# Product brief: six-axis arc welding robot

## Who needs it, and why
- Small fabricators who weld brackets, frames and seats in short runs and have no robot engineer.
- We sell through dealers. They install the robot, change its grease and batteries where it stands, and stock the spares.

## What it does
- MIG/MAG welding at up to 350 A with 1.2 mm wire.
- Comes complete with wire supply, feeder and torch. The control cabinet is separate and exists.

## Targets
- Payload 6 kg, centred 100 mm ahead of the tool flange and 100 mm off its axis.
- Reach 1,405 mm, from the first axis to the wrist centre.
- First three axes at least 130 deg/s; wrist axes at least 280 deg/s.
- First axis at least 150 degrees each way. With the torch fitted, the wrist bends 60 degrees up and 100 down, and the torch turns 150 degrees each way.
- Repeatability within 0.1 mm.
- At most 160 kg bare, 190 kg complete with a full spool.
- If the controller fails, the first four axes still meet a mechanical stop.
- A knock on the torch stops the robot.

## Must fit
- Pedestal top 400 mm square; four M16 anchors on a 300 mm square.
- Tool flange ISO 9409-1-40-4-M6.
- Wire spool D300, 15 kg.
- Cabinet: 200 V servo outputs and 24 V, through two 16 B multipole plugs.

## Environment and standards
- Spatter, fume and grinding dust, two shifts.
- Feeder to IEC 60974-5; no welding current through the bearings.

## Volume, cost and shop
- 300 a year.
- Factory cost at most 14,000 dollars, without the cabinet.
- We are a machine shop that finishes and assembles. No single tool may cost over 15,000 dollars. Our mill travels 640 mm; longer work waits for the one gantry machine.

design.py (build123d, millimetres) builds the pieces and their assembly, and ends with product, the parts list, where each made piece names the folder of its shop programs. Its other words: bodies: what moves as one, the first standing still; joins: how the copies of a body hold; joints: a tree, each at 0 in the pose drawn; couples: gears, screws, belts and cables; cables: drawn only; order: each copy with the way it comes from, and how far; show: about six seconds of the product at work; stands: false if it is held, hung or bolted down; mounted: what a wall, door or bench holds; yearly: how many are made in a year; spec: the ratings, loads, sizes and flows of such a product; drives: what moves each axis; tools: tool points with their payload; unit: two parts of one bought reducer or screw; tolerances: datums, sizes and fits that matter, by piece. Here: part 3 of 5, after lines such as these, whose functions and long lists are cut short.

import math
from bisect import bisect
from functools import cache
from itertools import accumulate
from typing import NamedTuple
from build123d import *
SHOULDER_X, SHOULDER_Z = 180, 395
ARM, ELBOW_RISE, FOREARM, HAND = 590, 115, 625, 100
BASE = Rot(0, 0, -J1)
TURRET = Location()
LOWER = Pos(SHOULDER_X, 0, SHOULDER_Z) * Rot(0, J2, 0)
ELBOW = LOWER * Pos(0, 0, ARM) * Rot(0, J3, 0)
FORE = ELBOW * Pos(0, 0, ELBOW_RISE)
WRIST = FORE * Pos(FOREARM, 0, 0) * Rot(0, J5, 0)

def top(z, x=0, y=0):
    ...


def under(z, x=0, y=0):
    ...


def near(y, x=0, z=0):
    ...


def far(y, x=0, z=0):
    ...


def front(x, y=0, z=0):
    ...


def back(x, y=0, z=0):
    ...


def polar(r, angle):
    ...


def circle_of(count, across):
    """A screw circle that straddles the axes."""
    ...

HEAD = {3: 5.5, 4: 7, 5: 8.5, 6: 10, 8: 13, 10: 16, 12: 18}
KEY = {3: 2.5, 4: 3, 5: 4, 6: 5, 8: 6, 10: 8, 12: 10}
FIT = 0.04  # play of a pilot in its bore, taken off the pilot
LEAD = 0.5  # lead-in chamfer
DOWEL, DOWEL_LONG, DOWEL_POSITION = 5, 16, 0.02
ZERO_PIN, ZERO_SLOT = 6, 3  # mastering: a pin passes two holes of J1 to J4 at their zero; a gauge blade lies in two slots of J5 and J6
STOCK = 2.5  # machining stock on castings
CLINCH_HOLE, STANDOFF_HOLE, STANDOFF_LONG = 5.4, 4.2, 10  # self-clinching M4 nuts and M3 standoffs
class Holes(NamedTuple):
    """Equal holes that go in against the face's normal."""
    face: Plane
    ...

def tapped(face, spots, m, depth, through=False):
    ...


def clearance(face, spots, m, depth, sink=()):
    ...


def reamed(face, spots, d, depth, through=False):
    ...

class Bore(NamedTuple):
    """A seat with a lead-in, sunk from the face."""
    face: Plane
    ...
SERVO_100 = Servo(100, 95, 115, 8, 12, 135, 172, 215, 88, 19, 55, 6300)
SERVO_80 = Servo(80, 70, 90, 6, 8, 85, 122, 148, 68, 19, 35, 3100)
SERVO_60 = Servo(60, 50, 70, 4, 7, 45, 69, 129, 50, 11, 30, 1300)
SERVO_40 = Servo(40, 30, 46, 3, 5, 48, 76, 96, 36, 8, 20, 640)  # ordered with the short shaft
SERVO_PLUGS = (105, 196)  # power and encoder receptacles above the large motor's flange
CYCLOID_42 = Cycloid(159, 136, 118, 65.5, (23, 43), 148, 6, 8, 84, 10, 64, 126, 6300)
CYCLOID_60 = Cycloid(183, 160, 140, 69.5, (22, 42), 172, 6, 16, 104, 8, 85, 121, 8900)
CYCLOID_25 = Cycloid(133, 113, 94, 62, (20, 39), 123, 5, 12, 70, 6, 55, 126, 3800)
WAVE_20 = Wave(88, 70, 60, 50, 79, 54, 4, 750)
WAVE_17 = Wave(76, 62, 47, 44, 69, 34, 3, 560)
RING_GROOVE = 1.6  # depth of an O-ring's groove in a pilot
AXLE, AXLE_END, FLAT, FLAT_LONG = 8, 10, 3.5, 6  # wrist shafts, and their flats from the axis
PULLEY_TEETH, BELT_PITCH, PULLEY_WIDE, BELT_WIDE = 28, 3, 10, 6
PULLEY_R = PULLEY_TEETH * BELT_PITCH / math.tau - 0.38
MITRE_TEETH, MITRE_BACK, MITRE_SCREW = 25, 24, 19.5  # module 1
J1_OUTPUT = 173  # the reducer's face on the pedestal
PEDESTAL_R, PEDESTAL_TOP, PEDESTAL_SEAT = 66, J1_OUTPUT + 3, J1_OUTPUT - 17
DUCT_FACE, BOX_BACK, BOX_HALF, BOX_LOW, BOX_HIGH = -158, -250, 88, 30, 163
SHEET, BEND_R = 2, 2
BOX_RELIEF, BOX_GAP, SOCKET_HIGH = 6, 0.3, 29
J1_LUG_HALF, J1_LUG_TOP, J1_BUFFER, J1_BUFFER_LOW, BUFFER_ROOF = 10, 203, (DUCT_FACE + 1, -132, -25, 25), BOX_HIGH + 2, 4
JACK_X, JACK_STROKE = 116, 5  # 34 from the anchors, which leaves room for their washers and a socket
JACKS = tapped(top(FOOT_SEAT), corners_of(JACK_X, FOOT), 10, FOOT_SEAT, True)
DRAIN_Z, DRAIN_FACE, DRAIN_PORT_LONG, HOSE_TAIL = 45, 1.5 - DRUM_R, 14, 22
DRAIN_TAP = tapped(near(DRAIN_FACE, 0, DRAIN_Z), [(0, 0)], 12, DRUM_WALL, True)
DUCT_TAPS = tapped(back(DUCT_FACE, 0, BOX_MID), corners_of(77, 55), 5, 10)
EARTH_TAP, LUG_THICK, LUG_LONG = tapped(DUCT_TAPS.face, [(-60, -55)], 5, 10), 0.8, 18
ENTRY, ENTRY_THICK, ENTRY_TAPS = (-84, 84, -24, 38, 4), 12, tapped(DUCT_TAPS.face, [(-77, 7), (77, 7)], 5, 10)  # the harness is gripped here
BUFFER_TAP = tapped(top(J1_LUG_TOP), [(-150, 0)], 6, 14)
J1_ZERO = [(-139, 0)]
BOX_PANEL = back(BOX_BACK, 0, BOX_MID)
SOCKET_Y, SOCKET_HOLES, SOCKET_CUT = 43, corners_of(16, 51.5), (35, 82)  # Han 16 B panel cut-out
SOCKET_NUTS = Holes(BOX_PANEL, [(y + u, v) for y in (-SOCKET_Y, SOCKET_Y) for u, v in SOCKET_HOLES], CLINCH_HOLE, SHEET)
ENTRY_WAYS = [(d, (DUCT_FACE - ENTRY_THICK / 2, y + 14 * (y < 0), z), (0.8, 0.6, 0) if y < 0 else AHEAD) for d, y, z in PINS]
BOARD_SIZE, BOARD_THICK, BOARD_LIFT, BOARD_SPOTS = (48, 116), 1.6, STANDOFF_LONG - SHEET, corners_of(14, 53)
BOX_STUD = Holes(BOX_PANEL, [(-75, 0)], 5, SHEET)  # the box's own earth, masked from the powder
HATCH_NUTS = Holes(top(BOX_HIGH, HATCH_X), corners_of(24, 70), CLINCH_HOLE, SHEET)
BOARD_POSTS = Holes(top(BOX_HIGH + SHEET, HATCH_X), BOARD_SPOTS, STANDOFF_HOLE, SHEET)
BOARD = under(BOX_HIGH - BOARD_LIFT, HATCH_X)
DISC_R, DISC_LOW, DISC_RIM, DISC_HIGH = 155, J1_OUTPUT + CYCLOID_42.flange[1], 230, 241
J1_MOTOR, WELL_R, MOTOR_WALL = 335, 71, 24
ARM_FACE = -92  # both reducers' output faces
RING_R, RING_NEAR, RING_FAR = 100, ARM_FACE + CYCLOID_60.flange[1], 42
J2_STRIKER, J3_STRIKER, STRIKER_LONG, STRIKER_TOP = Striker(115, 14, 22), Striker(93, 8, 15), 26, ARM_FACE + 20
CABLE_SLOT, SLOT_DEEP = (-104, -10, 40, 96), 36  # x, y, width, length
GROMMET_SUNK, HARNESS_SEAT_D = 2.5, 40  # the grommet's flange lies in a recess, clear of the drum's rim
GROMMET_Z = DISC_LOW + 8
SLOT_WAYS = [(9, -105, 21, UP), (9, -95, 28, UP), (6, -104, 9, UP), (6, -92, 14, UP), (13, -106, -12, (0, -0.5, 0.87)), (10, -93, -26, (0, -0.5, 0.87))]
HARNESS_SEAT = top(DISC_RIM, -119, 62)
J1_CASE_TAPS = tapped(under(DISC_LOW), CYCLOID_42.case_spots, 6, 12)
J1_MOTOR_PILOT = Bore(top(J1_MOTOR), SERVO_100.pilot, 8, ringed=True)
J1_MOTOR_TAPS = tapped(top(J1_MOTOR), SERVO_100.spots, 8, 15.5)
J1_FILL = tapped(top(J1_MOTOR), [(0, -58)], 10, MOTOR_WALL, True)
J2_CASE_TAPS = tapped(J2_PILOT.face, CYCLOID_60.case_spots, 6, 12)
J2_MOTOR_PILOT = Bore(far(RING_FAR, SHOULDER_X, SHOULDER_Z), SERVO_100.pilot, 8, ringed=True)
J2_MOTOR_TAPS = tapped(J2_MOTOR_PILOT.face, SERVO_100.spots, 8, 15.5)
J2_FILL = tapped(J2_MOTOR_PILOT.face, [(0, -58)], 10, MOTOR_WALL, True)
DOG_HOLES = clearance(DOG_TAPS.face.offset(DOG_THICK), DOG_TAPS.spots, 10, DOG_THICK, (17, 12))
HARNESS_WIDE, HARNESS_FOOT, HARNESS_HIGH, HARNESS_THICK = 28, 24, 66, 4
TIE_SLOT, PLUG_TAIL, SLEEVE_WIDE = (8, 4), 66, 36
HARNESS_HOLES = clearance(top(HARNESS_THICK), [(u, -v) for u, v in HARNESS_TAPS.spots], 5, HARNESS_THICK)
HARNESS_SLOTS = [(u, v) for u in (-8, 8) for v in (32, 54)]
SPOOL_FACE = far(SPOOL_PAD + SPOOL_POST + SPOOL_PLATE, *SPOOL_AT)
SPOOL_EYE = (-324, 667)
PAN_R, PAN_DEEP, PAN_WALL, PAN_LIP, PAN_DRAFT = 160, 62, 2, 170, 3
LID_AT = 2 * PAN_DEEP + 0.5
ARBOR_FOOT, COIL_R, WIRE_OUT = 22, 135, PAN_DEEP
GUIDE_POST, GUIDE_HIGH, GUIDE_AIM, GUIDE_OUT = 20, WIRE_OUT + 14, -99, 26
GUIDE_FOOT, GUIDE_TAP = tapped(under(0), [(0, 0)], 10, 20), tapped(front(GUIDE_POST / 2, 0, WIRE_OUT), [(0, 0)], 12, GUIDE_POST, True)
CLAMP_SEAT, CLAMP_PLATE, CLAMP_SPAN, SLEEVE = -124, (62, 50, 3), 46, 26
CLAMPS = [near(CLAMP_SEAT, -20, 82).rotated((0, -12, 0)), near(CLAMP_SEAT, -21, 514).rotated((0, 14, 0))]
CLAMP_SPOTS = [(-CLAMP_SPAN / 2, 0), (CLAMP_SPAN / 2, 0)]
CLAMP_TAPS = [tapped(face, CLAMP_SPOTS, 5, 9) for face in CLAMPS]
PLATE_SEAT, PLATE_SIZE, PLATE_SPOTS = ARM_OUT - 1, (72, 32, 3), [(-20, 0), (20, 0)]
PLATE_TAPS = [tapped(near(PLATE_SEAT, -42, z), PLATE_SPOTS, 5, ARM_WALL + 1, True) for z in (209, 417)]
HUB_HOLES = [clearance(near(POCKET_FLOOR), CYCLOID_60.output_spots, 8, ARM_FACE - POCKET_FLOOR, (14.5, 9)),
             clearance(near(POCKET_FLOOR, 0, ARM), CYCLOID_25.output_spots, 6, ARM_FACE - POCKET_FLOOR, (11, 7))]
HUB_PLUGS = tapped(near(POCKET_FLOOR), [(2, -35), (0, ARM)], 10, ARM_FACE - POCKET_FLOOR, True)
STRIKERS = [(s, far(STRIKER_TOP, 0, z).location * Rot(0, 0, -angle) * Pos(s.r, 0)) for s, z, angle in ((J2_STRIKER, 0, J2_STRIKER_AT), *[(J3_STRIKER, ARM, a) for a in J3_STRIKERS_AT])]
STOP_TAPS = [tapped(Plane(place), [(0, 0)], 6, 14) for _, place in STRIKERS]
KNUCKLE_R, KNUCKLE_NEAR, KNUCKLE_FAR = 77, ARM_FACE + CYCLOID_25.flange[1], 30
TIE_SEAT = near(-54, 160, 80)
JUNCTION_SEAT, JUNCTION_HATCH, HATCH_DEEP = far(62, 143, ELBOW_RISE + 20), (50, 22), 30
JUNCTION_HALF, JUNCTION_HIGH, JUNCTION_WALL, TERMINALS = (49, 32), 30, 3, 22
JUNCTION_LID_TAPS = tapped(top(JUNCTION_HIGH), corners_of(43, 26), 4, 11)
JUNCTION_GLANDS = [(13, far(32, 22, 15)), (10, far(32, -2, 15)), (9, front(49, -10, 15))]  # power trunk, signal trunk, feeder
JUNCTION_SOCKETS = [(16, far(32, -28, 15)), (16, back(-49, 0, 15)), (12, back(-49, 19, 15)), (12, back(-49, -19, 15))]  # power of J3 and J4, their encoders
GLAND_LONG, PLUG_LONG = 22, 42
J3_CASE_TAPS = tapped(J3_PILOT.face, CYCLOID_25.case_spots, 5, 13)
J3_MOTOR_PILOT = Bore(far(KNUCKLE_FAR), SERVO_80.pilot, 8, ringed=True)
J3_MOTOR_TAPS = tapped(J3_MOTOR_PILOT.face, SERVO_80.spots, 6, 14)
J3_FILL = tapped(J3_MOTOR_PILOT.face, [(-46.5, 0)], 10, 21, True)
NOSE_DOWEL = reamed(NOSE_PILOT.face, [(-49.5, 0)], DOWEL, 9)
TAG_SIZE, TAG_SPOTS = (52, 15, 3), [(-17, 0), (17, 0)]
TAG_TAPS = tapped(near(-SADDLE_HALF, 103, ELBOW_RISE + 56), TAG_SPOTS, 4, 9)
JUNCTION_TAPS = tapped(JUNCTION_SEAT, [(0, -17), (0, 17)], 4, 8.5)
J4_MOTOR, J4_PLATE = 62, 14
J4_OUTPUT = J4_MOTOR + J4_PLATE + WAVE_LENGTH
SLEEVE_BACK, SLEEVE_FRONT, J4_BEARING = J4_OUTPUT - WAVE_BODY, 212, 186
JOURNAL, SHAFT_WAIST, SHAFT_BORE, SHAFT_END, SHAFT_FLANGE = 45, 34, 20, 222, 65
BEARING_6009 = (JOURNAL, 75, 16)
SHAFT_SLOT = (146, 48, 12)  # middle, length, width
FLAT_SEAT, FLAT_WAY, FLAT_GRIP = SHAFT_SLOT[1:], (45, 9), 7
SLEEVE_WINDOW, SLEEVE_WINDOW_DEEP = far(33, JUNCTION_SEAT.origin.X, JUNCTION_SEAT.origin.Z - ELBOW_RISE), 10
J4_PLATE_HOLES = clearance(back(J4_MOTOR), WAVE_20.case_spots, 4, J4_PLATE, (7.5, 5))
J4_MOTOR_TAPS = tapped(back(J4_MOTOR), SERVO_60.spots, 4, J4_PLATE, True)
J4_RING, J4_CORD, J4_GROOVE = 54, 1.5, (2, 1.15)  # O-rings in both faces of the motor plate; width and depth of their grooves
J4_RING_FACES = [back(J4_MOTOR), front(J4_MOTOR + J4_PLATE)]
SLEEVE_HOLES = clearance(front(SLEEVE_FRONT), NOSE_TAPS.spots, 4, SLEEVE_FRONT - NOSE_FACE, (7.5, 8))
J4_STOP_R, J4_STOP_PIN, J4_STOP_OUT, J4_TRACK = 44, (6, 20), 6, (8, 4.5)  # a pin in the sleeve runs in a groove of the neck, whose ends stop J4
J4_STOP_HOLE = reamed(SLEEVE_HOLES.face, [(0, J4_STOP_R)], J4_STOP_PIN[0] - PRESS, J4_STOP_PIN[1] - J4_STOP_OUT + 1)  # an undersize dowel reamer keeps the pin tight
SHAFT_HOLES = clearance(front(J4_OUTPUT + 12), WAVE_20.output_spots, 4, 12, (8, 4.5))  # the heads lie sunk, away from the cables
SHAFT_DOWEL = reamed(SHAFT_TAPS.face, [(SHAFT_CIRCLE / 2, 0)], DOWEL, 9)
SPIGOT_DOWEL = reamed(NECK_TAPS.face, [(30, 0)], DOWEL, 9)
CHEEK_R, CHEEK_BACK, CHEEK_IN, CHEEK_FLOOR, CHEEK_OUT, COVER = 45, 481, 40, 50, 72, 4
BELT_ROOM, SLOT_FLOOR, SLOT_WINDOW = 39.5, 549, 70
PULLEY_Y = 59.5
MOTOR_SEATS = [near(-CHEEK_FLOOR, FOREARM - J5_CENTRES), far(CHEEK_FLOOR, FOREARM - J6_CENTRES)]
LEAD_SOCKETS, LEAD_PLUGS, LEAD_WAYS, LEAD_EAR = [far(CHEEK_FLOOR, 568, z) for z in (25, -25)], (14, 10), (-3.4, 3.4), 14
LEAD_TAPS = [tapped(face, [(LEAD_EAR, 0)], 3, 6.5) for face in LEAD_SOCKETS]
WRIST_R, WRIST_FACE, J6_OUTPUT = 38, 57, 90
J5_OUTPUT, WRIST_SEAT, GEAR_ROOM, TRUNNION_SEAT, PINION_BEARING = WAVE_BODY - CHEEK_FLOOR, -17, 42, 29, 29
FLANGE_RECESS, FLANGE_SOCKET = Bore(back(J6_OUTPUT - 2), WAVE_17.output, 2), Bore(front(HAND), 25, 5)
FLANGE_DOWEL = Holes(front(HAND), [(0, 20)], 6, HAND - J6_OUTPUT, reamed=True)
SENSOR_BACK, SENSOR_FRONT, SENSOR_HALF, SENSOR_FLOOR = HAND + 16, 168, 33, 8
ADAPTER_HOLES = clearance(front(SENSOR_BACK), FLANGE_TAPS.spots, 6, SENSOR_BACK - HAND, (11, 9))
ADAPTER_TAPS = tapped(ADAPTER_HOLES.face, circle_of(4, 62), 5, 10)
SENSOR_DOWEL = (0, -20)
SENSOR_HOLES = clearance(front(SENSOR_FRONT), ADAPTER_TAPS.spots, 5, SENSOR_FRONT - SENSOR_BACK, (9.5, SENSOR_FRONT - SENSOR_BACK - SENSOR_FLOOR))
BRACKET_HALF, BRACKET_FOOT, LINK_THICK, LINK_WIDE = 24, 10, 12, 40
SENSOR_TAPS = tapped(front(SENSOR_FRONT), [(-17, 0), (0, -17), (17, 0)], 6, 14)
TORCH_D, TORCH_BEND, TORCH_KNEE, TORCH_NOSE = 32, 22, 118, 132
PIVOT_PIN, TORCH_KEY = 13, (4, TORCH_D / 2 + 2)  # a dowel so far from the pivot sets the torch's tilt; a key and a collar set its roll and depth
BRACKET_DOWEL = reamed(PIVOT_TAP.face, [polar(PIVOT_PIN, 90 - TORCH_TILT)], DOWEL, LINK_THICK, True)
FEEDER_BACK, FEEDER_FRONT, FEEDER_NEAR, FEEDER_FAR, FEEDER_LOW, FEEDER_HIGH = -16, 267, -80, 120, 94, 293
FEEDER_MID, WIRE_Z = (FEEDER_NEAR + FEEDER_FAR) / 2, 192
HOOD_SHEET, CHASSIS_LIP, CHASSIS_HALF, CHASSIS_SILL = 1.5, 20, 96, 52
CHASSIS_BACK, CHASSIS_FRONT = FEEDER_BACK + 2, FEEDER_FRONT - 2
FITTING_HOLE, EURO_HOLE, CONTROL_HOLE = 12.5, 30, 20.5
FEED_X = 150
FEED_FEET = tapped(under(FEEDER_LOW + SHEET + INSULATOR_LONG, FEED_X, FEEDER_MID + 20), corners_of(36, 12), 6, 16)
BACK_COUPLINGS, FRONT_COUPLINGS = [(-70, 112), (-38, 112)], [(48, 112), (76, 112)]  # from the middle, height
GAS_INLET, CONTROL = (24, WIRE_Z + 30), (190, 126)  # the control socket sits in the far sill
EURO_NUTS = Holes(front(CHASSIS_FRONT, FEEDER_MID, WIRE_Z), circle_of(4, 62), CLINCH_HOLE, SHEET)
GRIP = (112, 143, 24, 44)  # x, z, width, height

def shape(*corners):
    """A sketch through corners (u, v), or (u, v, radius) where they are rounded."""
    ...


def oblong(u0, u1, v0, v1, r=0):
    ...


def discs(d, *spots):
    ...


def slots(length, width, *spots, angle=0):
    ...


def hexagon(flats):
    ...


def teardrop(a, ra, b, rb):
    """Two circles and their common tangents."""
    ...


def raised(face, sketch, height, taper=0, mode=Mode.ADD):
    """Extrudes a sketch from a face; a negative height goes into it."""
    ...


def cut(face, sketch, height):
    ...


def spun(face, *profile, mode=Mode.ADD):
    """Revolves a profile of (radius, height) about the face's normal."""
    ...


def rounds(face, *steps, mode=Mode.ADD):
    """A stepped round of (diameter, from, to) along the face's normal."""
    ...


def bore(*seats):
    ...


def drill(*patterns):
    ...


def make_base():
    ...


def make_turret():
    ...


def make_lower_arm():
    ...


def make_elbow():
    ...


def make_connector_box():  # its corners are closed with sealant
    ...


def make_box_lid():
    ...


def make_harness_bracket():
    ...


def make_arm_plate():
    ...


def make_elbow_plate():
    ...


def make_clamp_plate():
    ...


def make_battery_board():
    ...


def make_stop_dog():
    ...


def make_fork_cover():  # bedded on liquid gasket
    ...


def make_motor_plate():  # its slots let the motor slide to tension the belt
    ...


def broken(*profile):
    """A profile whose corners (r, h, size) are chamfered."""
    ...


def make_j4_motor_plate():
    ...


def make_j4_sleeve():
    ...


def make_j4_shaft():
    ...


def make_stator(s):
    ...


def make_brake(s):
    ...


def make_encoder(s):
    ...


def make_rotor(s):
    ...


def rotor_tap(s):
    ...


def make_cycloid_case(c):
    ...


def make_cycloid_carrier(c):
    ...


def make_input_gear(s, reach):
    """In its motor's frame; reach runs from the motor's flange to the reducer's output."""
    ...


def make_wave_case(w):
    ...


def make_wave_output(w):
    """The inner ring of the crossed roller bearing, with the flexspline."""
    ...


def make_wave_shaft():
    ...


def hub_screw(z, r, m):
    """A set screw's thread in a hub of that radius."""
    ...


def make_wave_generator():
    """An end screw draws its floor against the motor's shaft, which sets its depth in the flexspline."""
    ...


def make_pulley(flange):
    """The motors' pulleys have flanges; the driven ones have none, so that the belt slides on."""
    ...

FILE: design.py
def make_mitre_gear():
    """The apex lies at the origin. The teeth are involutes on the back cone."""
    r, root2 = MITRE_TEETH / 2, math.sqrt(2)
    virtual, base = r * root2, r * root2 * math.cos(math.radians(20))
    involute = lambda at: math.sqrt(max(at * at / base ** 2 - 1, 0)) - math.acos(min(base / at, 1))
    flank = [(h, ((math.pi / 2 - 0.1) / (2 * virtual) + involute(virtual) - involute(virtual + h)) * root2) for h in (-1.25, -0.6, 0, 0.5, 1.1)]
    tooth = [(h, -a) for h, a in flank] + flank[::-1]
    rays = [polar((r + h / root2) / (r - h / root2), math.degrees(a) + 360 * k / MITRE_TEETH) for k in range(MITRE_TEETH) for h, a in tooth]
    on_cone = lambda h, f=1: ((r + h / root2) * f, (r - h / root2) * f)
    with BuildPart() as p:
        loft([top(z) * shape(*[(u * z, v * z) for u, v in rays]) for z in (7, 15)], ruled=True)
        spun(top(0), (0, AXLE_END - 0.3), on_cone(-2, 0.7), on_cone(1, 0.7), on_cone(1), on_cone(-3), (0, on_cone(-3)[1]), mode=Mode.INTERSECT)
        rounds(top(0), (20, 14, MITRE_BACK - 1), (10, MITRE_BACK - 1, MITRE_BACK))
        cut(top(0), discs(AXLE + 0.02), MITRE_BACK)
        drill(MITRE_TAP)
    return p.part


RECEPTACLE, GENERATOR_FLOOR = 72, 3
GENERATOR_TAP, PULLEY_TAP, MITRE_TAP = hub_screw(29.5, 12, 4), hub_screw(PULLEY_WIDE / 2, PULLEY_R, 3), hub_screw(MITRE_SCREW, 10, 4)


# ================================================================ other bought pieces
def tube(bore_d, outer, length):
    with BuildPart() as p:
        with BuildSketch():
            Circle(outer / 2)
            Circle(bore_d / 2, mode=Mode.SUBTRACT)
        extrude(amount=length)
    return p.part


def make_inner_ring(size):
    return tube(size[0], size[0] + 0.32 * (size[1] - size[0]), size[2])


def make_outer_ring(size):
    """With its balls and shields."""
    d, outer, wide = size
    inner, lip = (d + 0.32 * (outer - d)) / 2 + 0.03, (outer - 0.3 * (outer - d)) / 2
    with BuildPart() as p:
        spun(top(0), (inner, 0.3), (lip, 0.3), (lip, 0), (outer / 2, 0), (outer / 2, wide), (lip, wide), (lip, wide - 0.3), (inner, wide - 0.3))
    return p.part


def make_lip_seal():
    r, outer = JOURNAL / 2 - 0.2, BEARING_6009[1] / 2 + 0.1  # lip is undersize and rubber coat oversize, to ISO 6194
    with BuildPart() as p:
        spun(top(0), (outer - 2, 0), (outer, 0), (outer, 7), (r + 2, 7), (r, 3), (r, 2), (r + 2.5, 2), (r + 3.5, 5), (outer - 2, 5))
    return p.part


def make_o_ring(d, cord=2):
    with BuildPart() as p:
        Torus((d + cord) / 2, cord / 2)
    return p.part


def pilot_ring(d):
    """As it sits, stretched 2 to 3% on to its groove's root."""
    return make_o_ring(d - 2 * RING_GROOVE)


def make_pin(d, length):
    with BuildPart() as p:
        spun(top(0), *broken((0, 0), (d / 2, 0, LEAD), (d / 2, length, LEAD), (0, length)))
    return p.part


@cache
def make_screw(kind, m, length):
    r, head = m / 2, HEAD[m] / 2
    shank = [(0, -length), (r - 0.1 * m, -length), (r, 0.1 * m - length)]
    crown, high = {"ISO4762": ([(r, 0), (head, 0), (head, 0.9 * m), (0.9 * head, m)], m), "ISO7380": ([(r, 0), (0.95 * m, 0), (0.95 * m, 0.1 * m), (0.75 * m, 0.38 * m), (0.42 * m, 0.55 * m)], 0.55 * m),
                   "ISO10642": ([(r, -0.62 * m), (1.12 * m, 0)], 0), "ISO4026": ([(r, 0)], 0), "ISO4017": ([(r, 0)], 0)}[kind]
    with BuildPart() as p:
        spun(top(0), *shank, *crown, (0, high))
        if kind == "ISO4017":
            raised(top(0), hexagon(HEAD[m]), 0.64 * m)
        else:
            cut(top(high), hexagon(KEY[m] if kind == "ISO4762" else 0.5 * m if kind == "ISO4026" else 0.62 * m), -0.4 * m)
    return p.part


def make_nut(m, flats, high):
    with BuildPart() as p:
        raised(top(0), hexagon(flats), high)
        cut(top(0), discs(m), high)
    return p.part


def make_stud():
    with BuildPart() as p:
        raised(top(0), discs(BOX_STUD.d), 10)
    return p.part


def make_lock_nut():
    with BuildPart() as p:
        add(make_nut(6, 10, 5.2))
        spun(top(5.2), (3, 0), (4.7, 0), (4, 1.8), (3, 1.8))
    return p.part


def make_ring_lug():
    with BuildPart() as p:
        raised(top(0), teardrop((0, 0), 5, (0, -8), 2.5), LUG_THICK)
        rounds(near(0, 0, 3), (6, 8, LUG_LONG))
        cut(near(9, 0, 3), discs(4), LUG_LONG)
        cut(top(0), discs(5.3), LUG_THICK)
    return p.part


def pillar_tap(m, length):
    return tapped(top(length), [(0, 0)], m, min(2.5 * m, length - 7))


def make_pillar(m, flats, length, stud):
    with BuildPart() as p:
        raised(top(0), hexagon(flats), length)
        raised(top(0), discs(m), -stud)
        drill(pillar_tap(m, length))
    return p.part


def make_socket(code):
    """Han 16 B bulkhead housing with its insert, its two levers, and a coding pin on the side that code names."""
    with BuildPart() as p:
        raised(top(0), oblong(-21.5, 21.5, -56.5, 56.5, 5), 4)
        raised(top(4), oblong(-21.5, 21.5, -46.5, 46.5, 5), SOCKET_HIGH - 4)
        raised(top(0), oblong(-17, 17, -39, 39, 2), -14)
        for v in (-1, 1):
            for u in (-1, 1):
                raised(front(21.5 * u), teardrop((22 * v, 14), 7, (40 * v, 38), 5), 3 * u)
            raised(front(-24.5), teardrop((41 * v, 36), 1.5, (53 * v, 32), 3), 3)
            raised(front(21.5), teardrop((41 * v, 36), 1.5, (53 * v, 32), 3), 3)
        raised(top(SOCKET_HIGH), discs(5, (13.5 * code, -38)), 12)
        drill(clearance(top(4), SOCKET_HOLES, 4, 4))
    return p.part


def make_plug_hood(code):
    with BuildPart() as p:
        raised(front(-21.4), shape((-46.5, SOCKET_HIGH), (46.5, SOCKET_HIGH), (46.5, 38), (14, 100), (-30, 100), (-46.5, 68)), 42.8)
        fillet([e for e in p.edges() if e.center().Z > SOCKET_HIGH + 1], 4)
        cut(top(SOCKET_HIGH), discs(5.3, (13.5 * code, -38)), 13)
    return p.part


def make_motor_plug(reach, d):
    """An angled round plug; its barrel runs along x and its tail points down."""
    with BuildPart() as p:
        rounds(front(0), (d + 8, RECEPTACLE - 10, RECEPTACLE + 10), (d, RECEPTACLE + 10, reach - 36), (d + 4, reach - 36, reach - 24), (d, reach - 24, reach - 16))
        revolve(front(reach - 16) * discs(d), Axis((reach - 16, 0, -16), (0, 1, 0)), 90)
        rounds(under(0, reach), (d, 16, 24), (d + 5, 24, 38), (d - 8, 38, PLUG_TAIL))
        cut(front(RECEPTACLE), discs(26), -10)
    return p.part


def make_saddle():
    r, t = SLEEVE / 2, 1.5
    with BuildPart() as p:
        with BuildSketch(near(5)):
            add(shape((-r - t, 0), (r + t, 0), (r + t, SLEEVE + t, r + 1), (-r - t, SLEEVE + t, r + 1)))
            add(oblong(-CLAMP_SPAN / 2 - 7, CLAMP_SPAN / 2 + 7, 0, t))
            add(shape((-r, -1), (r, -1), (r, SLEEVE, r - 0.5), (-r, SLEEVE, r - 0.5)), mode=Mode.SUBTRACT)
        extrude(amount=10)
        drill(clearance(top(t), CLAMP_SPOTS, 5, t))
    return p.part


def make_junction_box():
    """With its terminal strip, three glands and four keyed sockets."""
    (u, v), t = JUNCTION_HALF, JUNCTION_WALL
    with BuildPart() as p:
        raised(top(0), oblong(-u, u, -v, v, 4), JUNCTION_HIGH)
        cut(top(t), oblong(t - u, u - t, t - v, v - t, 2) - discs(10, *JUNCTION_LID_TAPS.spots), JUNCTION_HIGH)
        cut(top(0), slots(*FLAT_SEAT), t)
        raised(top(t), oblong(-34, 34, t - v, -TERMINALS), 16)
        for d, face in JUNCTION_GLANDS:
            raised(face, hexagon(d + 9), 5)
            rounds(face, (d + 5, 5, 9), (d + 9, 9, GLAND_LONG))
            cut(face.offset(-t), discs(d + 0.5), GLAND_LONG + t)
        for m, face in JUNCTION_SOCKETS:
            raised(face, discs(m), 10)
        drill(JUNCTION_LID_TAPS, clearance(top(t), JUNCTION_TAPS.spots, 4, t))
    return p.part


def make_junction_lid():
    u, v = JUNCTION_HALF
    with BuildPart() as p:
        raised(top(JUNCTION_HIGH), oblong(-u, u, -v, v, 4), JUNCTION_WALL)
        drill(clearance(top(JUNCTION_HIGH + JUNCTION_WALL), JUNCTION_LID_TAPS.spots, 4, JUNCTION_WALL))
    return p.part


def make_round_plug(m):
    """It screws on to a socket that stands 10 out from z = 0."""
    with BuildPart() as p:
        rounds(top(0), (m + 3, 2, 15), (m + 1, 15, PLUG_LONG - 8), (m - 3, PLUG_LONG - 8, PLUG_LONG))
        cut(top(0), discs(m), 10)
    return p.part


def lead_plug_outline(long, grow=0):
    """One corner is cut off as its key."""
    u, v = long / 2 + grow, 2.5 + grow
    return shape((-u, -v), (u, -v), (u, v - 2), (u - 2, v), (-u, v))


def make_lead_socket(long):
    with BuildPart() as p:
        raised(top(0), oblong(-10, 10, -7.5, 7.5, 1), 10)
        raised(top(0), slots(18, 8, (LEAD_EAR - 5, 0)), 3)
        for v in LEAD_WAYS:
            cut(top(5, 0, v), lead_plug_outline(long, 0.05), 5)
        drill(clearance(top(3), LEAD_TAPS[0].spots, 3, 3))
    return p.part


def make_lead_plug(long):
    with BuildPart() as p:
        raised(top(5), lead_plug_outline(long), 12)
    return p.part


def make_shaft_grommet():
    length, width = FLAT_SEAT
    with BuildPart() as p:
        raised(top(0), slots(length + 0.4, width + 0.4), FLAT_GRIP)
        cut(top(0), slots(*FLAT_WAY), FLAT_GRIP)  # its lips, which close on the cables, are left out
    return p.part


def make_drain_fitting():
    with BuildPart() as p:
        raised(top(0), hexagon(14), 6)
        rounds(top(0), (10, -10, 0), (8, 0, HOSE_TAIL))
        cut(top(-10), discs(6), 40)
    return p.part


DRAIN_PLUG_TAP = tapped(top(DRAIN_PORT_LONG), [(0, 0)], 10, 12.5, True)


def make_drain_port():
    with BuildPart() as p:
        raised(top(0), hexagon(19), DRAIN_PORT_LONG)
        rounds(top(0), (8, -HOSE_TAIL, -8), (12, -8, 0))
        cut(top(-HOSE_TAIL), discs(6), 40)
        drill(DRAIN_PLUG_TAP)
    return p.part


def make_j1_buffer():
    roof = top(J1_LUG_TOP + BUFFER_ROOF)
    with BuildPart() as p:
        raised(roof, oblong(*J1_BUFFER, 2), J1_BUFFER_LOW - roof.origin.Z)
        cut(top(J1_LUG_TOP), oblong(-170, -120, -J1_LUG_HALF - 0.7, J1_LUG_HALF + 0.7), J1_BUFFER_LOW - J1_LUG_TOP)
        drill(clearance(roof, BUFFER_TAP.spots, 6, BUFFER_ROOF), Holes(roof, J1_ZERO, ZERO_PIN + 2, BUFFER_ROOF))
    return p.part


def make_buffer(s):
    """A saddle; the striker's top lies on z = 0."""
    leg = STRIKER_TOP - ARM_FACE - 2
    with BuildPart() as p:
        raised(top(-leg), oblong(-STRIKER_LONG / 2, STRIKER_LONG / 2, -s.half, s.half, 2), leg + BUFFER_ROOF)
        cut(top(-leg), oblong(-STRIKER_LONG, STRIKER_LONG, -s.lug - 0.2, s.lug + 0.2), leg)
        drill(clearance(top(BUFFER_ROOF), [(0, 0)], 6, BUFFER_ROOF))
    return p.part


def make_window_plug():
    r = SLOT_WINDOW / 2
    with BuildPart() as p:
        spun(top(0), (0, 2), (r + 2, 2), (r + 2, 0), (r, 0), (r, -6), (r + 0.7, -6), (r - 1, -9), (r - 2, -9), (r - 2, 0), (0, 0))
    return p.part


def make_slot_grommet():
    x, y, width, length = CABLE_SLOT
    with BuildPart() as p:
        raised(top(DISC_LOW + GROMMET_SUNK), slots(length + 4, width + 4, (x, y), angle=90), -2)
        raised(top(DISC_LOW + GROMMET_SUNK), slots(length + 0.6, width + 0.6, (x, y), angle=90), 2 * (GROMMET_Z - DISC_LOW - GROMMET_SUNK))
        for d, u, v, along in SLOT_WAYS:
            rounds(Plane((u, v, GROMMET_Z), z_dir=along), (d + 1.5, -20, 20), mode=Mode.SUBTRACT)  # its lips, which close on the cable, are left out
    return p.part


def make_cable_entry():
    with BuildPart() as p:
        raised(ENTRY_TAPS.face, oblong(*ENTRY), ENTRY_THICK)
        for d, place, along in ENTRY_WAYS:
            rounds(Plane(place, z_dir=along), (d + 1.5, -20, 20), mode=Mode.SUBTRACT)  # the grommets that close on the cables are left out
        drill(clearance(ENTRY_TAPS.face.offset(ENTRY_THICK), ENTRY_TAPS.spots, 5, ENTRY_THICK))
    return p.part


def make_cable_tie():
    """Round the sleeve, and through the outer slots of a harness bracket."""
    face, (u, v), t = HARNESS_FOOT / 2, HARNESS_SLOTS[-1], 1.3
    with BuildPart() as p:
        for grow, mode in ((t, Mode.ADD), (0, Mode.SUBTRACT)):
            with BuildSketch(mode=Mode.PRIVATE) as loop:
                add(slots(48 + 2 * grow, 37 + 2 * grow, (4, face + 20)))
                add(oblong(2 - u - grow, u - 2 + grow, face - HARNESS_THICK - grow, face + 10))
            raised(top(v - 2.4), loop.sketch, 4.8, mode=mode)
    return p.part


def make_clinch_nut():
    with BuildPart() as p:
        rounds(top(0), (CLINCH_HOLE, -0.9, 0), (7.9, 0, 2))
        cut(top(-0.9), discs(4), 3)
    return p.part


ARBOR_TAPS = [tapped(face, [(0, 0)], 10, 20) for face in (under(0), top(LID_AT - PAN_WALL))]


def make_spool_arbor():
    with BuildPart() as p:
        rounds(top(0), (ARBOR_FOOT, 0, 3), (40, 3, 8), (20, 8, 104), (30, 104, LID_AT - PAN_WALL))
        drill(*ARBOR_TAPS)
    return p.part


def make_spool_hub():
    with BuildPart() as p:
        rounds(top(0), (104, 8.05, 12), (51.5, 12, 112), (48, 112, 119))
        raised(top(12), discs(10, (44.5, 0)), 12)
        rounds(top(0), (20.1, 0, 103.95), (32, 103.95, 120), mode=Mode.SUBTRACT)
    return p.part


def make_spool():
    """D300 to ISO 544, wound."""
    with BuildPart() as p:
        rounds(top(12), (300, 0, 4), (2 * COIL_R, 4, 96), (300, 96, 100))
        cut(top(12), discs(52), 100)
        cut(top(12), discs(11, (44.5, 0)), 20)
    return p.part


def make_knob():
    with BuildPart() as p:
        spun(top(0), (0, -16), (5, -16), (5, 0), (11, 0), (11, 10), (24, 13), (24, 25, 3), (0, 25))
        cut(top(9), discs(14, *circle_of(6, 54)), 20)
    return p.part


def make_feed_drive():
    """Motor, worm gear, plate, guides and sprung pressure roll."""
    low, roll = FEED_FEET.face.origin.Z, WIRE_Z - 15
    with BuildPart() as p:
        raised(top(low, FEED_X, FEEDER_MID), oblong(-46, 46, 2, 38, 4), 22)
        raised(far(FEEDER_MID + 10, FEED_X), oblong(-56, 56, -250, -low - 10, 12), 12)
        rounds(far(FEEDER_MID, FEED_X, roll), (72, 22, 64))
        rounds(front(FEED_X, FEEDER_MID + 54, roll - 30), (58, -114, -30), (34, -30, 24))
        for x in (-1, 1):
            raised(near(FEEDER_MID + 10, FEED_X + 38 * x, WIRE_Z), oblong(-17, 17, -9, 9, 2), 19)
        rounds(near(FEEDER_MID + 10, FEED_X, WIRE_Z + 15.6), (12, 0, 4), (30, 4, 16), (12, 16, 19))
        raised(near(FEEDER_MID + 10, FEED_X, WIRE_Z + 38), slots(96, 12), 19)
        rounds(top(WIRE_Z + 8, FEED_X + 40, FEEDER_MID), (8, 0, 44), (18, 44, 72))
        rounds(far(FEEDER_MID, FEED_X, roll), (10.1, 10, 30), (40.2, 30, 42), mode=Mode.SUBTRACT)
        cut(front(FEED_X - 60, FEEDER_MID, WIRE_Z), discs(2), 45)
        cut(front(FEED_X + 15, FEEDER_MID, WIRE_Z), discs(2), 45)
        drill(FEED_FEET)
    return p.part


def make_feed_roll():
    with BuildPart() as p:
        rounds(top(0), (14, -12, -6), (28.8, -6, 6), (10, 6, 30.05), (40, 30.05, 41.95))
    return p.part


def make_euro_socket():
    with BuildPart() as p:
        rounds(top(0), (14, -58, -30), (20, -30, 7), (36, 7, 18))
        cut(top(-58), discs(3), 80)
    return p.part


def make_euro_flange():
    with BuildPart() as p:
        rounds(top(0), (EURO_HOLE - 0.4, -30, 0), (72, 0, 4), (44, 4, 7))
        cut(top(-30), discs(20), 40)
        drill(clearance(top(4), EURO_NUTS.spots, 4, 4))
    return p.part


def make_torch_plug():
    with BuildPart() as p:
        spun(top(0), (18, 7), (26, 7, 1), (26, 34, 2), (24, 34), (24, 56), (26, 57), (26, 66), (23, 68), (22, 120), (21.5, 160), (23, 161), (23, 172), (19, 186, 2), (1.5, 186), (1.5, 18), (18, 18))
        raised(near(-19, 0, 0), oblong(-2, 2, 80, 100), 4.5)
    return p.part


def make_fitting(*outside):
    """A bulkhead fitting, M12 x 1.5: its hexagon bears on z = 0."""
    with BuildPart() as p:
        raised(top(0), hexagon(17), 4)
        rounds(top(0), (8, -24, -12), (12, -12, 0), *outside)
        cut(top(-24), discs(4), 60)
    return p.part


def make_wire_inlet():
    """A fitting with a socket for the conduit, like the wire guide's."""
    with BuildPart() as p:
        add(make_fitting((15, 4, GUIDE_OUT)))
        cut(top(8), discs(10), GUIDE_OUT)
    return p.part


def make_weld_plug():
    with BuildPart() as p:
        rounds(top(0), (12, -34, -18), (16, -18, -9), (20, -9, -3), (16, -3, 6), (13, 6, 26))
    return p.part


def make_weld_insulator():
    """It is moulded round the pin's collar, and bears on z = 0."""
    with BuildPart() as p:
        rounds(top(0), (30, -18, 0), (40, 0, 6))
        rounds(top(0), (16, -18, -9), (20, -9, -3), (16, -3, 6), mode=Mode.SUBTRACT)
    return p.part


def make_control_socket():
    with BuildPart() as p:
        raised(top(0), hexagon(24), 3)
        rounds(top(0), (14, -24, -12), (20, -12, 3), (17, 3, 13))
    return p.part


def make_wire_guide():
    """A flared mouth toward the spool, and a socket for the conduit."""
    with BuildPart() as p:
        raised(top(0), hexagon(17), 5)
        rounds(top(0), (12, -GUIDE_POST, 0), (15, 0, GUIDE_OUT))
        spun(top(0), (0, -GUIDE_POST), (4.5, -GUIDE_POST), (1.5, 8 - GUIDE_POST, 10), (1.5, 8), (5, 8), (5, GUIDE_OUT), (0, GUIDE_OUT), mode=Mode.SUBTRACT)
    return p.part


def make_gas_valve():
    with BuildPart() as p:
        raised(top(-SHEET), oblong(-13, 13, -13, 13, 3), -30)
        rounds(front(0, 0, -SHEET - 16), (26, 13, 44), (6, 44, 48))
        rounds(top(0), (8, -46, -SHEET), (12, -SHEET, 14), (10, 14, 22), (8, 22, 30), (10, 30, 34), (7, 34, 46))
        cut(top(-46), discs(3), 100)
    return p.part


def make_grip():
    wide, high = GRIP[2] / 2, GRIP[3] / 2
    with BuildPart() as p:
        raised(top(0), oblong(-wide - 2.5, wide + 2.5, -high - 2.5, high + 2.5, 3), 1.5)
        raised(top(0), oblong(0.1 - wide, wide - 0.1, 0.1 - high, high - 0.1, 2), -12)
        for u in (-1, 1):
            raised(near(8), shape((u * (wide - 1), -HOOD_SHEET), (u * (wide + 0.5), -HOOD_SHEET), (u * (wide - 1), -8)), 16)
        cut(top(1.5), oblong(1.4 - wide, wide - 1.4, 1.4 - high, high - 1.4, 2), -12)
    return p.part


def sensor_section():
    with BuildSketch(mode=Mode.PRIVATE) as s:
        Rectangle(2 * SENSOR_HALF, 2 * SENSOR_HALF)
        chamfer(s.vertices(), 11)
    return s.sketch


def make_insulating_flange():
    with BuildPart() as p:
        raised(front(HAND), sensor_section(), SENSOR_BACK - HAND)
        chamfer(p.edges().group_by(Axis.X)[0], 2)
        raised(front(HAND), discs(FLANGE_SOCKET.d - FIT), -4)
        raised(front(HAND), discs(5.99, *FLANGE_DOWEL.spots), -5)  # its dowel
        bore(Bore(ADAPTER_TAPS.face, FLANGE_SOCKET.d, FLANGE_SOCKET.depth))
        drill(ADAPTER_HOLES, ADAPTER_TAPS, reamed(ADAPTER_TAPS.face, [SENSOR_DOWEL], 6, 6))
    return p.part


def make_collision_sensor():
    h = SENSOR_HALF
    with BuildPart() as p:
        raised(front(SENSOR_BACK), sensor_section(), SENSOR_FRONT - 8 - SENSOR_BACK)
        chamfer(p.edges().filter_by(Plane.YZ), 1)
        rounds(front(0), (FLANGE_SOCKET.d - FIT, SENSOR_BACK - 4, SENSOR_BACK), (48, SENSOR_BACK, SENSOR_FRONT))
        raised(top(h, 142), oblong(-17, 17, -13, 13, 4), 13)  # switch housing and socket
        rounds(top(h + 13, 140), (22, 0, 10), (14, 10, 14), (8, 14, 17))
        raised(front(SENSOR_BACK), discs(5.99, SENSOR_DOWEL), -5)  # its dowel
        drill(SENSOR_HOLES, SENSOR_TAPS)
    return p.part


def make_torch_nut():
    with BuildPart() as p:
        rounds(front(0), (32, -170, -150), (36, -150, -122), (30, -122, -96))
    return p.part


def make_torch_body():
    with BuildPart() as p:
        spun(front(0), (0, -96), (22, -96, 3), (25, -70), (25, -42), (20, -LINK_WIDE / 2 - 8), (0, -LINK_WIDE / 2 - 8))
        raised(near(11), shape((-82, 10), (-44, 10), (-52, 36, 4), (-70, 36, 4)), 22)
        raised(near(8), shape((-72, -10), (-42, -10), (-44, -36, 4), (-66, -36, 4)), 16)
    return p.part


def make_torch_barrel():
    with BuildPart() as p:
        seat, key = -LINK_WIDE / 2, (TORCH_KEY[0] - FIT) / 2
        spun(front(seat), (0, -8), (19, -8), (19, 0), (TORCH_D / 2, 0), (TORCH_D / 2, 56), (14, 58), (13, 82), (0, 82))
        raised(front(seat), oblong(0, TORCH_KEY[1] - 0.2, -key, key), 14)
    return p.part


TORCH_TIP = Pos(TORCH_KNEE) * Rot(0, TORCH_BEND, 0)  # the nozzle's line; the neck is the 22 degree one


def make_torch_neck():
    with BuildPart() as p:
        with BuildLine():
            FilletPolyline((62, 0, 0), (TORCH_KNEE, 0, 0), (TORCH_TIP * Pos(TORCH_NOSE - 76)).position, radius=110)
        sweep(front(62) * discs(19))
    return p.part


def make_nozzle():
    """Gas nozzle, diffuser and contact tip."""
    with BuildPart() as p:
        spun(front(TORCH_NOSE), (0.7, -76), (11, -76), (11, -22), (9.5, 0), (8, 0), (9, -22), (9, -44), (4, -44), (4, -8), (2.5, -2), (0.7, -2))
    return p.part


# ================================================================ fasteners: name, standard, thread, length
# Cap screws are class 12.9. Every screw and set screw in the arm is set with medium thread locker, and the grease plugs with thread sealant.
SCREWS = {
    "Jack screw": ("ISO4017", 10, 30), "Earth bolt": ("ISO4017", 10, 80), "Grease plug": ("ISO4026", 10, 10), "Lid screw": ("ISO7380", 4, 6),
    "J1 buffer screw": ("ISO7380", 6, 16), "Box screw": ("ISO4762", 5, 10), "Earth screw": ("ISO4762", 5, 10), "Entry screw": ("ISO4762", 5, 20), "Socket screw": ("ISO4762", 4, 8), "Board screw": ("ISO4762", 3, 6),
    "J1 carrier screw": ("ISO4762", 10, 30), "J2 carrier screw": ("ISO4762", 8, 25), "J3 carrier screw": ("ISO4762", 6, 25),
    "Large case screw": ("ISO4762", 6, 30), "J3 case screw": ("ISO4762", 5, 30), "Gear screw": ("ISO4762", 6, 16),
    "Large motor screw": ("ISO4762", 8, 25), "J3 motor screw": ("ISO4762", 6, 20), "J4 motor screw": ("ISO4762", 4, 16), "Wrist motor screw": ("ISO4762", 3, 12),
    "Dog screw": ("ISO4762", 10, 35), "Buffer screw": ("ISO7380", 6, 16), "Harness screw": ("ISO4762", 5, 12), "Saddle screw": ("ISO4762", 5, 12),
    "Arm plate screw": ("ISO7380", 5, 10), "Elbow plate screw": ("ISO7380", 4, 10), "Junction screw": ("ISO4762", 4, 10), "Generator screw": ("ISO4762", 4, 10), "Lead socket screw": ("ISO4762", 3, 8),
    "J4 case screw": ("ISO4762", 4, 25), "J4 shaft screw": ("ISO4762", 4, 16), "Sleeve screw": ("ISO4762", 4, 25), "Neck screw": ("ISO4762", 6, 25), "Fork screw": ("ISO4762", 5, 20),
    "Cheek screw": ("ISO4762", 3, 14), "Wrist screw": ("ISO4762", 3, 12), "Motor plate screw": ("ISO4762", 4, 12), "Cover screw": ("ISO10642", 4, 12),
    "Pulley screw": ("ISO4026", 3, 6), "Hub screw": ("ISO4026", 4, 6),
    "Adapter screw": ("ISO4762", 6, 16), "Sensor screw": ("ISO4762", 5, 16), "Bracket screw": ("ISO4762", 6, 20), "Pivot screw": ("ISO4762", 10, 30), "Clamp screw": ("ISO4762", 5, 25),
    "Spool bracket screw": ("ISO4762", 8, 110), "Arbor screw": ("ISO4017", 10, 25), "Guide post screw": ("ISO4017", 10, 25), "Pan screw": ("ISO7380", 5, 8),
    "Shelf screw": ("ISO4762", 6, 16), "Chassis screw": ("ISO4762", 6, 8), "Feed screw": ("ISO4762", 6, 8), "Euro screw": ("ISO4762", 4, 8), "Hood screw": ("ISO7380", 4, 6),
}

PILLAR_LONG = DUCT_FACE - BOX_BACK - SHEET


def at(frame, face, turn=0):
    return frame * face.location * Rot(0, 0, turn)


def screws(name, frame, holes, above=0):
    return [frame * seat * make_screw(*SCREWS[name]) for seat in holes.seats(above)]


def ring_of(name, place, z, spots, flip=False):
    """Screws that bear at that height in a bought drive's frame."""
    return screws(name, place, Holes(under(z) if flip else top(z), spots, 0, 0))


def clinched(frame, holes):
    """Nuts pressed into the back of the sheet."""
    return [frame * seat * Rot(180, 0, 0) * make_clinch_nut() for seat in holes.seats(-SHEET)]


def set_screw(name, place, z, flat=FLAT):
    return at(place, front(flat + SCREWS[name][2], 0, z)) * make_screw(*SCREWS[name])


# Places of the drives.
J1_UNIT, J2_UNIT, J3_UNIT = at(TURRET, top(J1_OUTPUT)), at(TURRET, far(ARM_FACE, SHOULDER_X, SHOULDER_Z)), at(ELBOW, far(ARM_FACE))
J1_CARRIER, J2_CARRIER, J3_CARRIER = at(BASE, top(J1_OUTPUT)), at(LOWER, far(ARM_FACE)), at(LOWER, far(ARM_FACE, 0, ARM))
J4_UNIT, J5_UNIT, J6_UNIT = at(FORE, back(J4_OUTPUT)), at(FORE, near(J5_OUTPUT, FOREARM)), at(WRIST, back(J6_OUTPUT))
J5_CARRIER = at(WRIST, near(J5_OUTPUT))
J1_SERVO, J2_SERVO = at(TURRET, J1_MOTOR_PILOT.face, 180), at(TURRET, J2_MOTOR_PILOT.face, 180)
J3_SERVO, J4_SERVO = at(ELBOW, J3_MOTOR_PILOT.face), at(FORE, back(J4_MOTOR))
MOTOR_PLATES = [at(FORE, face) for face in MOTOR_SEATS]
WRIST_SERVOS = [plate * Rot(180, 0, turn) for plate, turn in zip(MOTOR_PLATES, (90, 180))]
CROSS = at(WRIST, far(0), 180)
PULLEYS = [J5_UNIT * Pos(0, 0, PULLEY_Y + J5_OUTPUT), CROSS * Pos(0, 0, PULLEY_Y), *[servo * Rot(180, 0, 0) * Pos(0, 0, PULLEY_Y - CHEEK_FLOOR) for servo in WRIST_SERVOS]]
MITRES = [at(WRIST, front(0)), CROSS]
SPOOL = at(TURRET, SPOOL_FACE)
SOCKETS = [at(BASE, BOX_PANEL) * Pos(y, 0) * Rot(0, 0, 180) for y in (-SOCKET_Y, SOCKET_Y)]
FEED_ROLL = at(FORE, far(FEEDER_MID, FEED_X, WIRE_Z - 15))
POWER_PLUGS, ENCODER_PLUGS = [[servo * Pos(0, 0, z) * Rot(turn, 0, 0) for servo, turn in ((J1_SERVO, lean), (J2_SERVO, -90))] for z, lean in zip(SERVO_PLUGS, (0, -25))]
BOARD_PLACE, CLAMPS_PLACED = at(BASE, BOARD), [at(LOWER, face) for face in CLAMPS]
IN_SADDLE = (0, 0, CLAMP_PLATE[2] + SLEEVE / 2, 0, 1, 0)
HARNESS_BRACKETS = [at(TURRET, HARNESS_SEAT), at(ELBOW, TIE_SEAT, 180)]
POWER_REACH, ENCODER_REACH = 148, 122
EARTH_SEATS = [BASE * EARTH_TAP.seats()[0] * Rot(0, 0, 90), BASE * BOX_STUD.seats(-SHEET)[0] * Rot(180, 0, 0)]
EARTH_LUGS = [seat * Pos(0, 0, LUG_THICK) for seat in EARTH_SEATS]
DRAIN_FITTING, DRAIN_PORT = at(BASE, under(PEDESTAL_SEAT - STOCK)), at(BASE, DRAIN_TAP.face)
JUNCTION = at(ELBOW, JUNCTION_SEAT)
FLAT_GROMMETS = [at(FORE, top(8.5, SHAFT_SLOT[0])), at(FORE, SLEEVE_WINDOW), at(JUNCTION, top((JUNCTION_WALL - FLAT_GRIP) / 2))]
MOTOR_PLUGS = [at(JUNCTION, face) for _, face in JUNCTION_SOCKETS]
WRIST_SOCKETS = [at(FORE, face) for face in LEAD_SOCKETS]
GUIDE_POST_PLACE = at(TURRET, far(SPOOL_FACE.origin.Y, *SPOOL_EYE), GUIDE_AIM)
GUIDE = at(GUIDE_POST_PLACE, GUIDE_TAP.face)
CONTROL_SOCKET = at(FORE, far(FEEDER_FAR, *CONTROL))
DOWELS = [frame * holes.seats(-DOWEL_LONG / 2)[0] for frame, holes in ((ELBOW, NOSE_DOWEL), (FORE, SHAFT_DOWEL), (FORE, SPIGOT_DOWEL), (WRIST, BRACKET_DOWEL))]


def on_back(y, z):
    return at(FORE, back(CHASSIS_BACK, FEEDER_MID + y, z))


def on_front(y, z):
    return at(FORE, front(CHASSIS_FRONT, FEEDER_MID + y, z))


FITTINGS = [*[side(*spot) for pair in zip(BACK_COUPLINGS, FRONT_COUPLINGS) for side, spot in zip((on_back, on_front), pair)], on_back(0, WIRE_Z)]

if __name__ == "__main__":
    large = [make(SERVO_100) for make in (make_stator, make_brake, make_encoder, make_rotor)]
    small = [make(SERVO_40) for make in (make_stator, make_brake, make_encoder, make_rotor)]
    wave = [make_wave_case(WAVE_17), make_wave_output(WAVE_17), make_wave_shaft()]
    pulley, plain_pulley, mitre, saddle = make_pulley(2), make_pulley(0), make_mitre_gear(), make_saddle()
    arm_plate, clamp_plate, cover, motor_plate = make_arm_plate(), make_clamp_plate(), make_fork_cover(), make_motor_plate()
    coupling = make_fitting((15, 4, 9), (20, 9, 21))
    assembly = Compound(children=[
        BASE * make_base(),  # Base-1
        *[BASE * JACKS.seats(5 + JACK_STROKE)[k] * make_screw(*SCREWS["Jack screw"]) for k in (0, 1, 3)],  # Jack screw
        *[BASE * JACKS.seats()[k] * make_nut(10, 16, 5) for k in (0, 1, 3)],  # Jack nut
        BASE * JACKS.seats(60)[2] * make_screw(*SCREWS["Earth bolt"]),  # Earth bolt-1
        BASE * JACKS.seats()[2] * make_nut(10, 16, 8.4),  # Earth nut-1
        BASE * make_j1_buffer(),  # J1 buffer-1
        *screws("J1 buffer screw", BASE, BUFFER_TAP, BUFFER_ROOF),  # J1 buffer screw
        DRAIN_FITTING * make_drain_fitting(),  # Drain fitting-1
        DRAIN_PORT * make_drain_port(),  # Drain port-1
        *[BASE * seat * make_pillar(5, 8, PILLAR_LONG, 8) for seat in DUCT_TAPS.seats()],  # Box pillar
        *[seat * tube(5.3, 10, LUG_THICK) for seat in EARTH_SEATS],  # Earth lock washer
        *[place * make_ring_lug() for place in EARTH_LUGS],  # Earth lug
        EARTH_SEATS[1] * Pos(0, 0, -SHEET) * make_stud(),  # Earth stud-1
        EARTH_LUGS[1] * Pos(0, 0, LUG_THICK) * make_nut(5, 8, 4.7),  # Stud nut-1
        *screws("Earth screw", BASE, EARTH_TAP, 2 * LUG_THICK),  # Earth screw
        BASE * make_cable_entry(),  # Cable entry-1
        *screws("Entry screw", BASE, ENTRY_TAPS, ENTRY_THICK),  # Entry screw
        BASE * make_connector_box(),  # Connector box-1
        *clinched(BASE, SOCKET_NUTS),  # Clinch nut
        *screws("Box screw", BASE, DUCT_TAPS, PILLAR_LONG + SHEET),  # Box screw
        SOCKETS[0] * make_socket(1),  # Power socket-1
        SOCKETS[0] * make_plug_hood(1),  # Power hood-1
        SOCKETS[1] * make_socket(-1),  # Socket-1
        SOCKETS[1] * make_plug_hood(-1),  # Plug hood-1
        *screws("Socket screw", BASE, SOCKET_NUTS, 4),  # Socket screw
        at(BASE, HATCH_NUTS.face) * make_box_lid(),  # Box lid-1
        *screws("Lid screw", BASE, HATCH_NUTS, SHEET),  # Lid screw
        *[BASE * seat * Rot(180, 0, 0) * tube(3, STANDOFF_HOLE, STANDOFF_LONG) for seat in BOARD_POSTS.seats()],  # Board pillar
        at(BASE, BOARD) * make_battery_board(),  # Battery board-1
        *ring_of("Board screw", at(BASE, BOARD), BOARD_THICK, BOARD_SPOTS),  # Board screw

        J1_CARRIER * make_cycloid_carrier(CYCLOID_42),  # J1 carrier-1
        J1_UNIT * make_cycloid_case(CYCLOID_42),  # J1 reducer case-1
        J1_CARRIER * Pos(0, 0, 0.75) * make_o_ring(CYCLOID_42.ring),  # J1 face ring-1
        J1_UNIT * Pos(0, 0, CYCLOID_42.flange[1] + 8) * pilot_ring(CYCLOID_42.pilot),  # J1 pilot ring-1
        *ring_of("J1 carrier screw", J1_CARRIER, PEDESTAL_SEAT - J1_OUTPUT, CYCLOID_42.output_spots, True),  # J1 carrier screw
        *screws("Large case screw", TURRET, J1_CASE_TAPS, 20),  # Large case screw
        TURRET * make_turret(),  # Turret-1
        TURRET * make_slot_grommet(),  # Cable grommet-1
        *[place * large[0] for place in (J1_SERVO, J2_SERVO)],  # Large stator
        *[place * large[1] for place in (J1_SERVO, J2_SERVO)],  # Large brake
        *[place * large[2] for place in (J1_SERVO, J2_SERVO)],  # Large encoder
        *[place * large[3] for place in (J1_SERVO, J2_SERVO)],  # Large rotor
        *[place * Pos(0, 0, -3) * pilot_ring(SERVO_100.pilot) for place in (J1_SERVO, J2_SERVO)],  # Large motor ring
        *[s for taps in (J1_MOTOR_TAPS, J2_MOTOR_TAPS) for s in screws("Large motor screw", TURRET, taps, SERVO_100.flange)],  # Large motor screw
        *[place * make_motor_plug(POWER_REACH, 28) for place in POWER_PLUGS],  # Power plug
        *[place * make_motor_plug(ENCODER_REACH, 24) for place in ENCODER_PLUGS],  # Encoder plug
        J1_SERVO * make_input_gear(SERVO_100, J1_MOTOR - J1_OUTPUT),  # J1 input gear-1
        TURRET * make_stop_dog(),  # Stop dog-1
        *screws("Dog screw", TURRET, DOG_HOLES),  # Dog screw
        *[place * make_harness_bracket() for place in HARNESS_BRACKETS],  # Harness bracket
        *[s for place in HARNESS_BRACKETS for s in screws("Harness screw", place, HARNESS_HOLES)],  # Harness screw
        HARNESS_BRACKETS[1] * make_cable_tie(),  # Cable tie-1

        J2_UNIT * make_cycloid_case(CYCLOID_60),  # J2 reducer case-1
        J2_CARRIER * make_cycloid_carrier(CYCLOID_60),  # J2 carrier-1
        J2_CARRIER * Pos(0, 0, 0.75) * make_o_ring(CYCLOID_60.ring),  # J2 face ring-1
        J2_UNIT * Pos(0, 0, CYCLOID_60.flange[1] + 8) * pilot_ring(CYCLOID_60.pilot),  # J2 pilot ring-1
        *screws("Large case screw", TURRET, J2_CASE_TAPS, 20),  # Large case screw
        J2_SERVO * make_input_gear(SERVO_100, RING_FAR - ARM_FACE),  # J2 input gear-1
        LOWER * make_lower_arm(),  # Lower arm-1
        *screws("J2 carrier screw", LOWER, HUB_HOLES[0]),  # J2 carrier screw
        *screws("J3 carrier screw", LOWER, HUB_HOLES[1]),  # J3 carrier screw
        LOWER * STRIKERS[0][1] * make_buffer(J2_STRIKER),  # J2 buffer-1
        *[LOWER * place * make_buffer(s) for s, place in STRIKERS[1:]],  # J3 buffer
        *[s for taps in STOP_TAPS for s in screws("Buffer screw", LOWER, taps, BUFFER_ROOF)],  # Buffer screw
        *[at(LOWER, taps.face) * arm_plate for taps in PLATE_TAPS],  # Arm plate
        *[s for taps in PLATE_TAPS for s in screws("Arm plate screw", LOWER, taps, PLATE_SIZE[2])],  # Arm plate screw
        *[at(LOWER, face) * clamp_plate for face in CLAMPS],  # Clamp plate
        *[at(LOWER, face.offset(CLAMP_PLATE[2])) * saddle for face in CLAMPS],  # Saddle
        *[s for taps in CLAMP_TAPS for s in screws("Saddle screw", LOWER, taps, CLAMP_PLATE[2] + 1.5)],  # Saddle screw

        J3_CARRIER * make_cycloid_carrier(CYCLOID_25),  # J3 carrier-1
        J3_UNIT * make_cycloid_case(CYCLOID_25),  # J3 reducer case-1
        J3_CARRIER * Pos(0, 0, 0.75) * make_o_ring(CYCLOID_25.ring),  # J3 face ring-1
        J3_UNIT * Pos(0, 0, CYCLOID_25.flange[1] + 8) * pilot_ring(CYCLOID_25.pilot),  # J3 pilot ring-1
        *screws("J3 case screw", ELBOW, J3_CASE_TAPS, 19),  # J3 case screw
        ELBOW * make_elbow(),  # Elbow-1
        J3_SERVO * make_stator(SERVO_80),  # J3 stator-1
        J3_SERVO * make_brake(SERVO_80),  # J3 brake-1
        J3_SERVO * make_encoder(SERVO_80),  # J3 encoder-1
        J3_SERVO * make_rotor(SERVO_80),  # J3 rotor-1
        J3_SERVO * Pos(0, 0, -3) * pilot_ring(SERVO_80.pilot),  # J3 motor ring-1
        *screws("J3 motor screw", ELBOW, J3_MOTOR_TAPS, SERVO_80.flange),  # J3 motor screw
        J3_SERVO * make_input_gear(SERVO_80, KNUCKLE_FAR - ARM_FACE),  # J3 input gear-1
        *[s for place, size in ((J1_SERVO, SERVO_100), (J2_SERVO, SERVO_100), (J3_SERVO, SERVO_80)) for s in screws("Gear screw", place, rotor_tap(size), 6)],  # Gear screw
        at(DRAIN_PORT, DRAIN_PLUG_TAP.face) * make_screw(*SCREWS["Grease plug"]),  # Grease plug-1
        *[s for frame, taps in ((TURRET, J1_FILL), (TURRET, J2_FILL), (LOWER, HUB_PLUGS), (ELBOW, J3_FILL)) for s in screws("Grease plug", frame, taps)],  # Grease plug
        at(ELBOW, TAG_TAPS.face) * make_elbow_plate(),  # Elbow plate-1
        *screws("Elbow plate screw", ELBOW, TAG_TAPS, TAG_SIZE[2]),  # Elbow plate screw
        JUNCTION * make_junction_box(),  # Junction box-1
        JUNCTION * make_junction_lid(),  # Junction lid-1
        *[s for frame, taps in ((ELBOW, JUNCTION_TAPS), (JUNCTION, JUNCTION_LID_TAPS)) for s in screws("Junction screw", frame, taps, JUNCTION_WALL)],  # Junction screw
        *[place * make_round_plug(16) for place in MOTOR_PLUGS[:2]],  # Motor lead plug
        *[place * make_round_plug(12) for place in MOTOR_PLUGS[2:]],  # Encoder lead plug
        *[place * make_pin(DOWEL, DOWEL_LONG) for place in DOWELS],  # Dowel

        FORE * make_j4_sleeve(),  # J4 sleeve-1
        *screws("Sleeve screw", FORE, SLEEVE_HOLES),  # Sleeve screw
        FORE * J4_STOP_HOLE.seats(J4_STOP_OUT - J4_STOP_PIN[1])[0] * make_pin(*J4_STOP_PIN),  # J4 stop pin-1
        FORE * make_j4_motor_plate(),  # J4 motor plate-1
        *[at(FORE, face.offset(-J4_GROOVE[1] / 2)) * make_o_ring(J4_RING, J4_CORD) for face in J4_RING_FACES],  # J4 plate ring
        *screws("J4 case screw", FORE, J4_PLATE_HOLES),  # J4 case screw
        J4_SERVO * make_stator(SERVO_60),  # J4 stator-1
        J4_SERVO * make_brake(SERVO_60),  # J4 brake-1
        J4_SERVO * make_encoder(SERVO_60),  # J4 encoder-1
        J4_SERVO * make_rotor(SERVO_60),  # J4 rotor-1
        *screws("J4 motor screw", FORE, J4_MOTOR_TAPS, SERVO_60.flange),  # J4 motor screw
        J4_UNIT * make_wave_case(WAVE_20),  # J4 reducer case-1
        J4_UNIT * make_wave_output(WAVE_20),  # J4 flexspline-1
        J4_UNIT * make_wave_generator(),  # J4 wave generator-1
        *screws("Generator screw", J4_SERVO, rotor_tap(SERVO_60), GENERATOR_FLOOR),  # Generator screw
        set_screw("Hub screw", J4_UNIT, GENERATOR_TAP.face.origin.Z, SERVO_60.shaft / 2 - 0.5),  # Hub screw-1
        FORE * make_j4_shaft(),  # J4 shaft-1
        *screws("J4 shaft screw", FORE, SHAFT_HOLES),  # J4 shaft screw
        *[place * make_shaft_grommet() for place in FLAT_GROMMETS],  # Shaft grommet
        at(FORE, front(J4_BEARING)) * make_inner_ring(BEARING_6009),  # J4 bearing inner-1
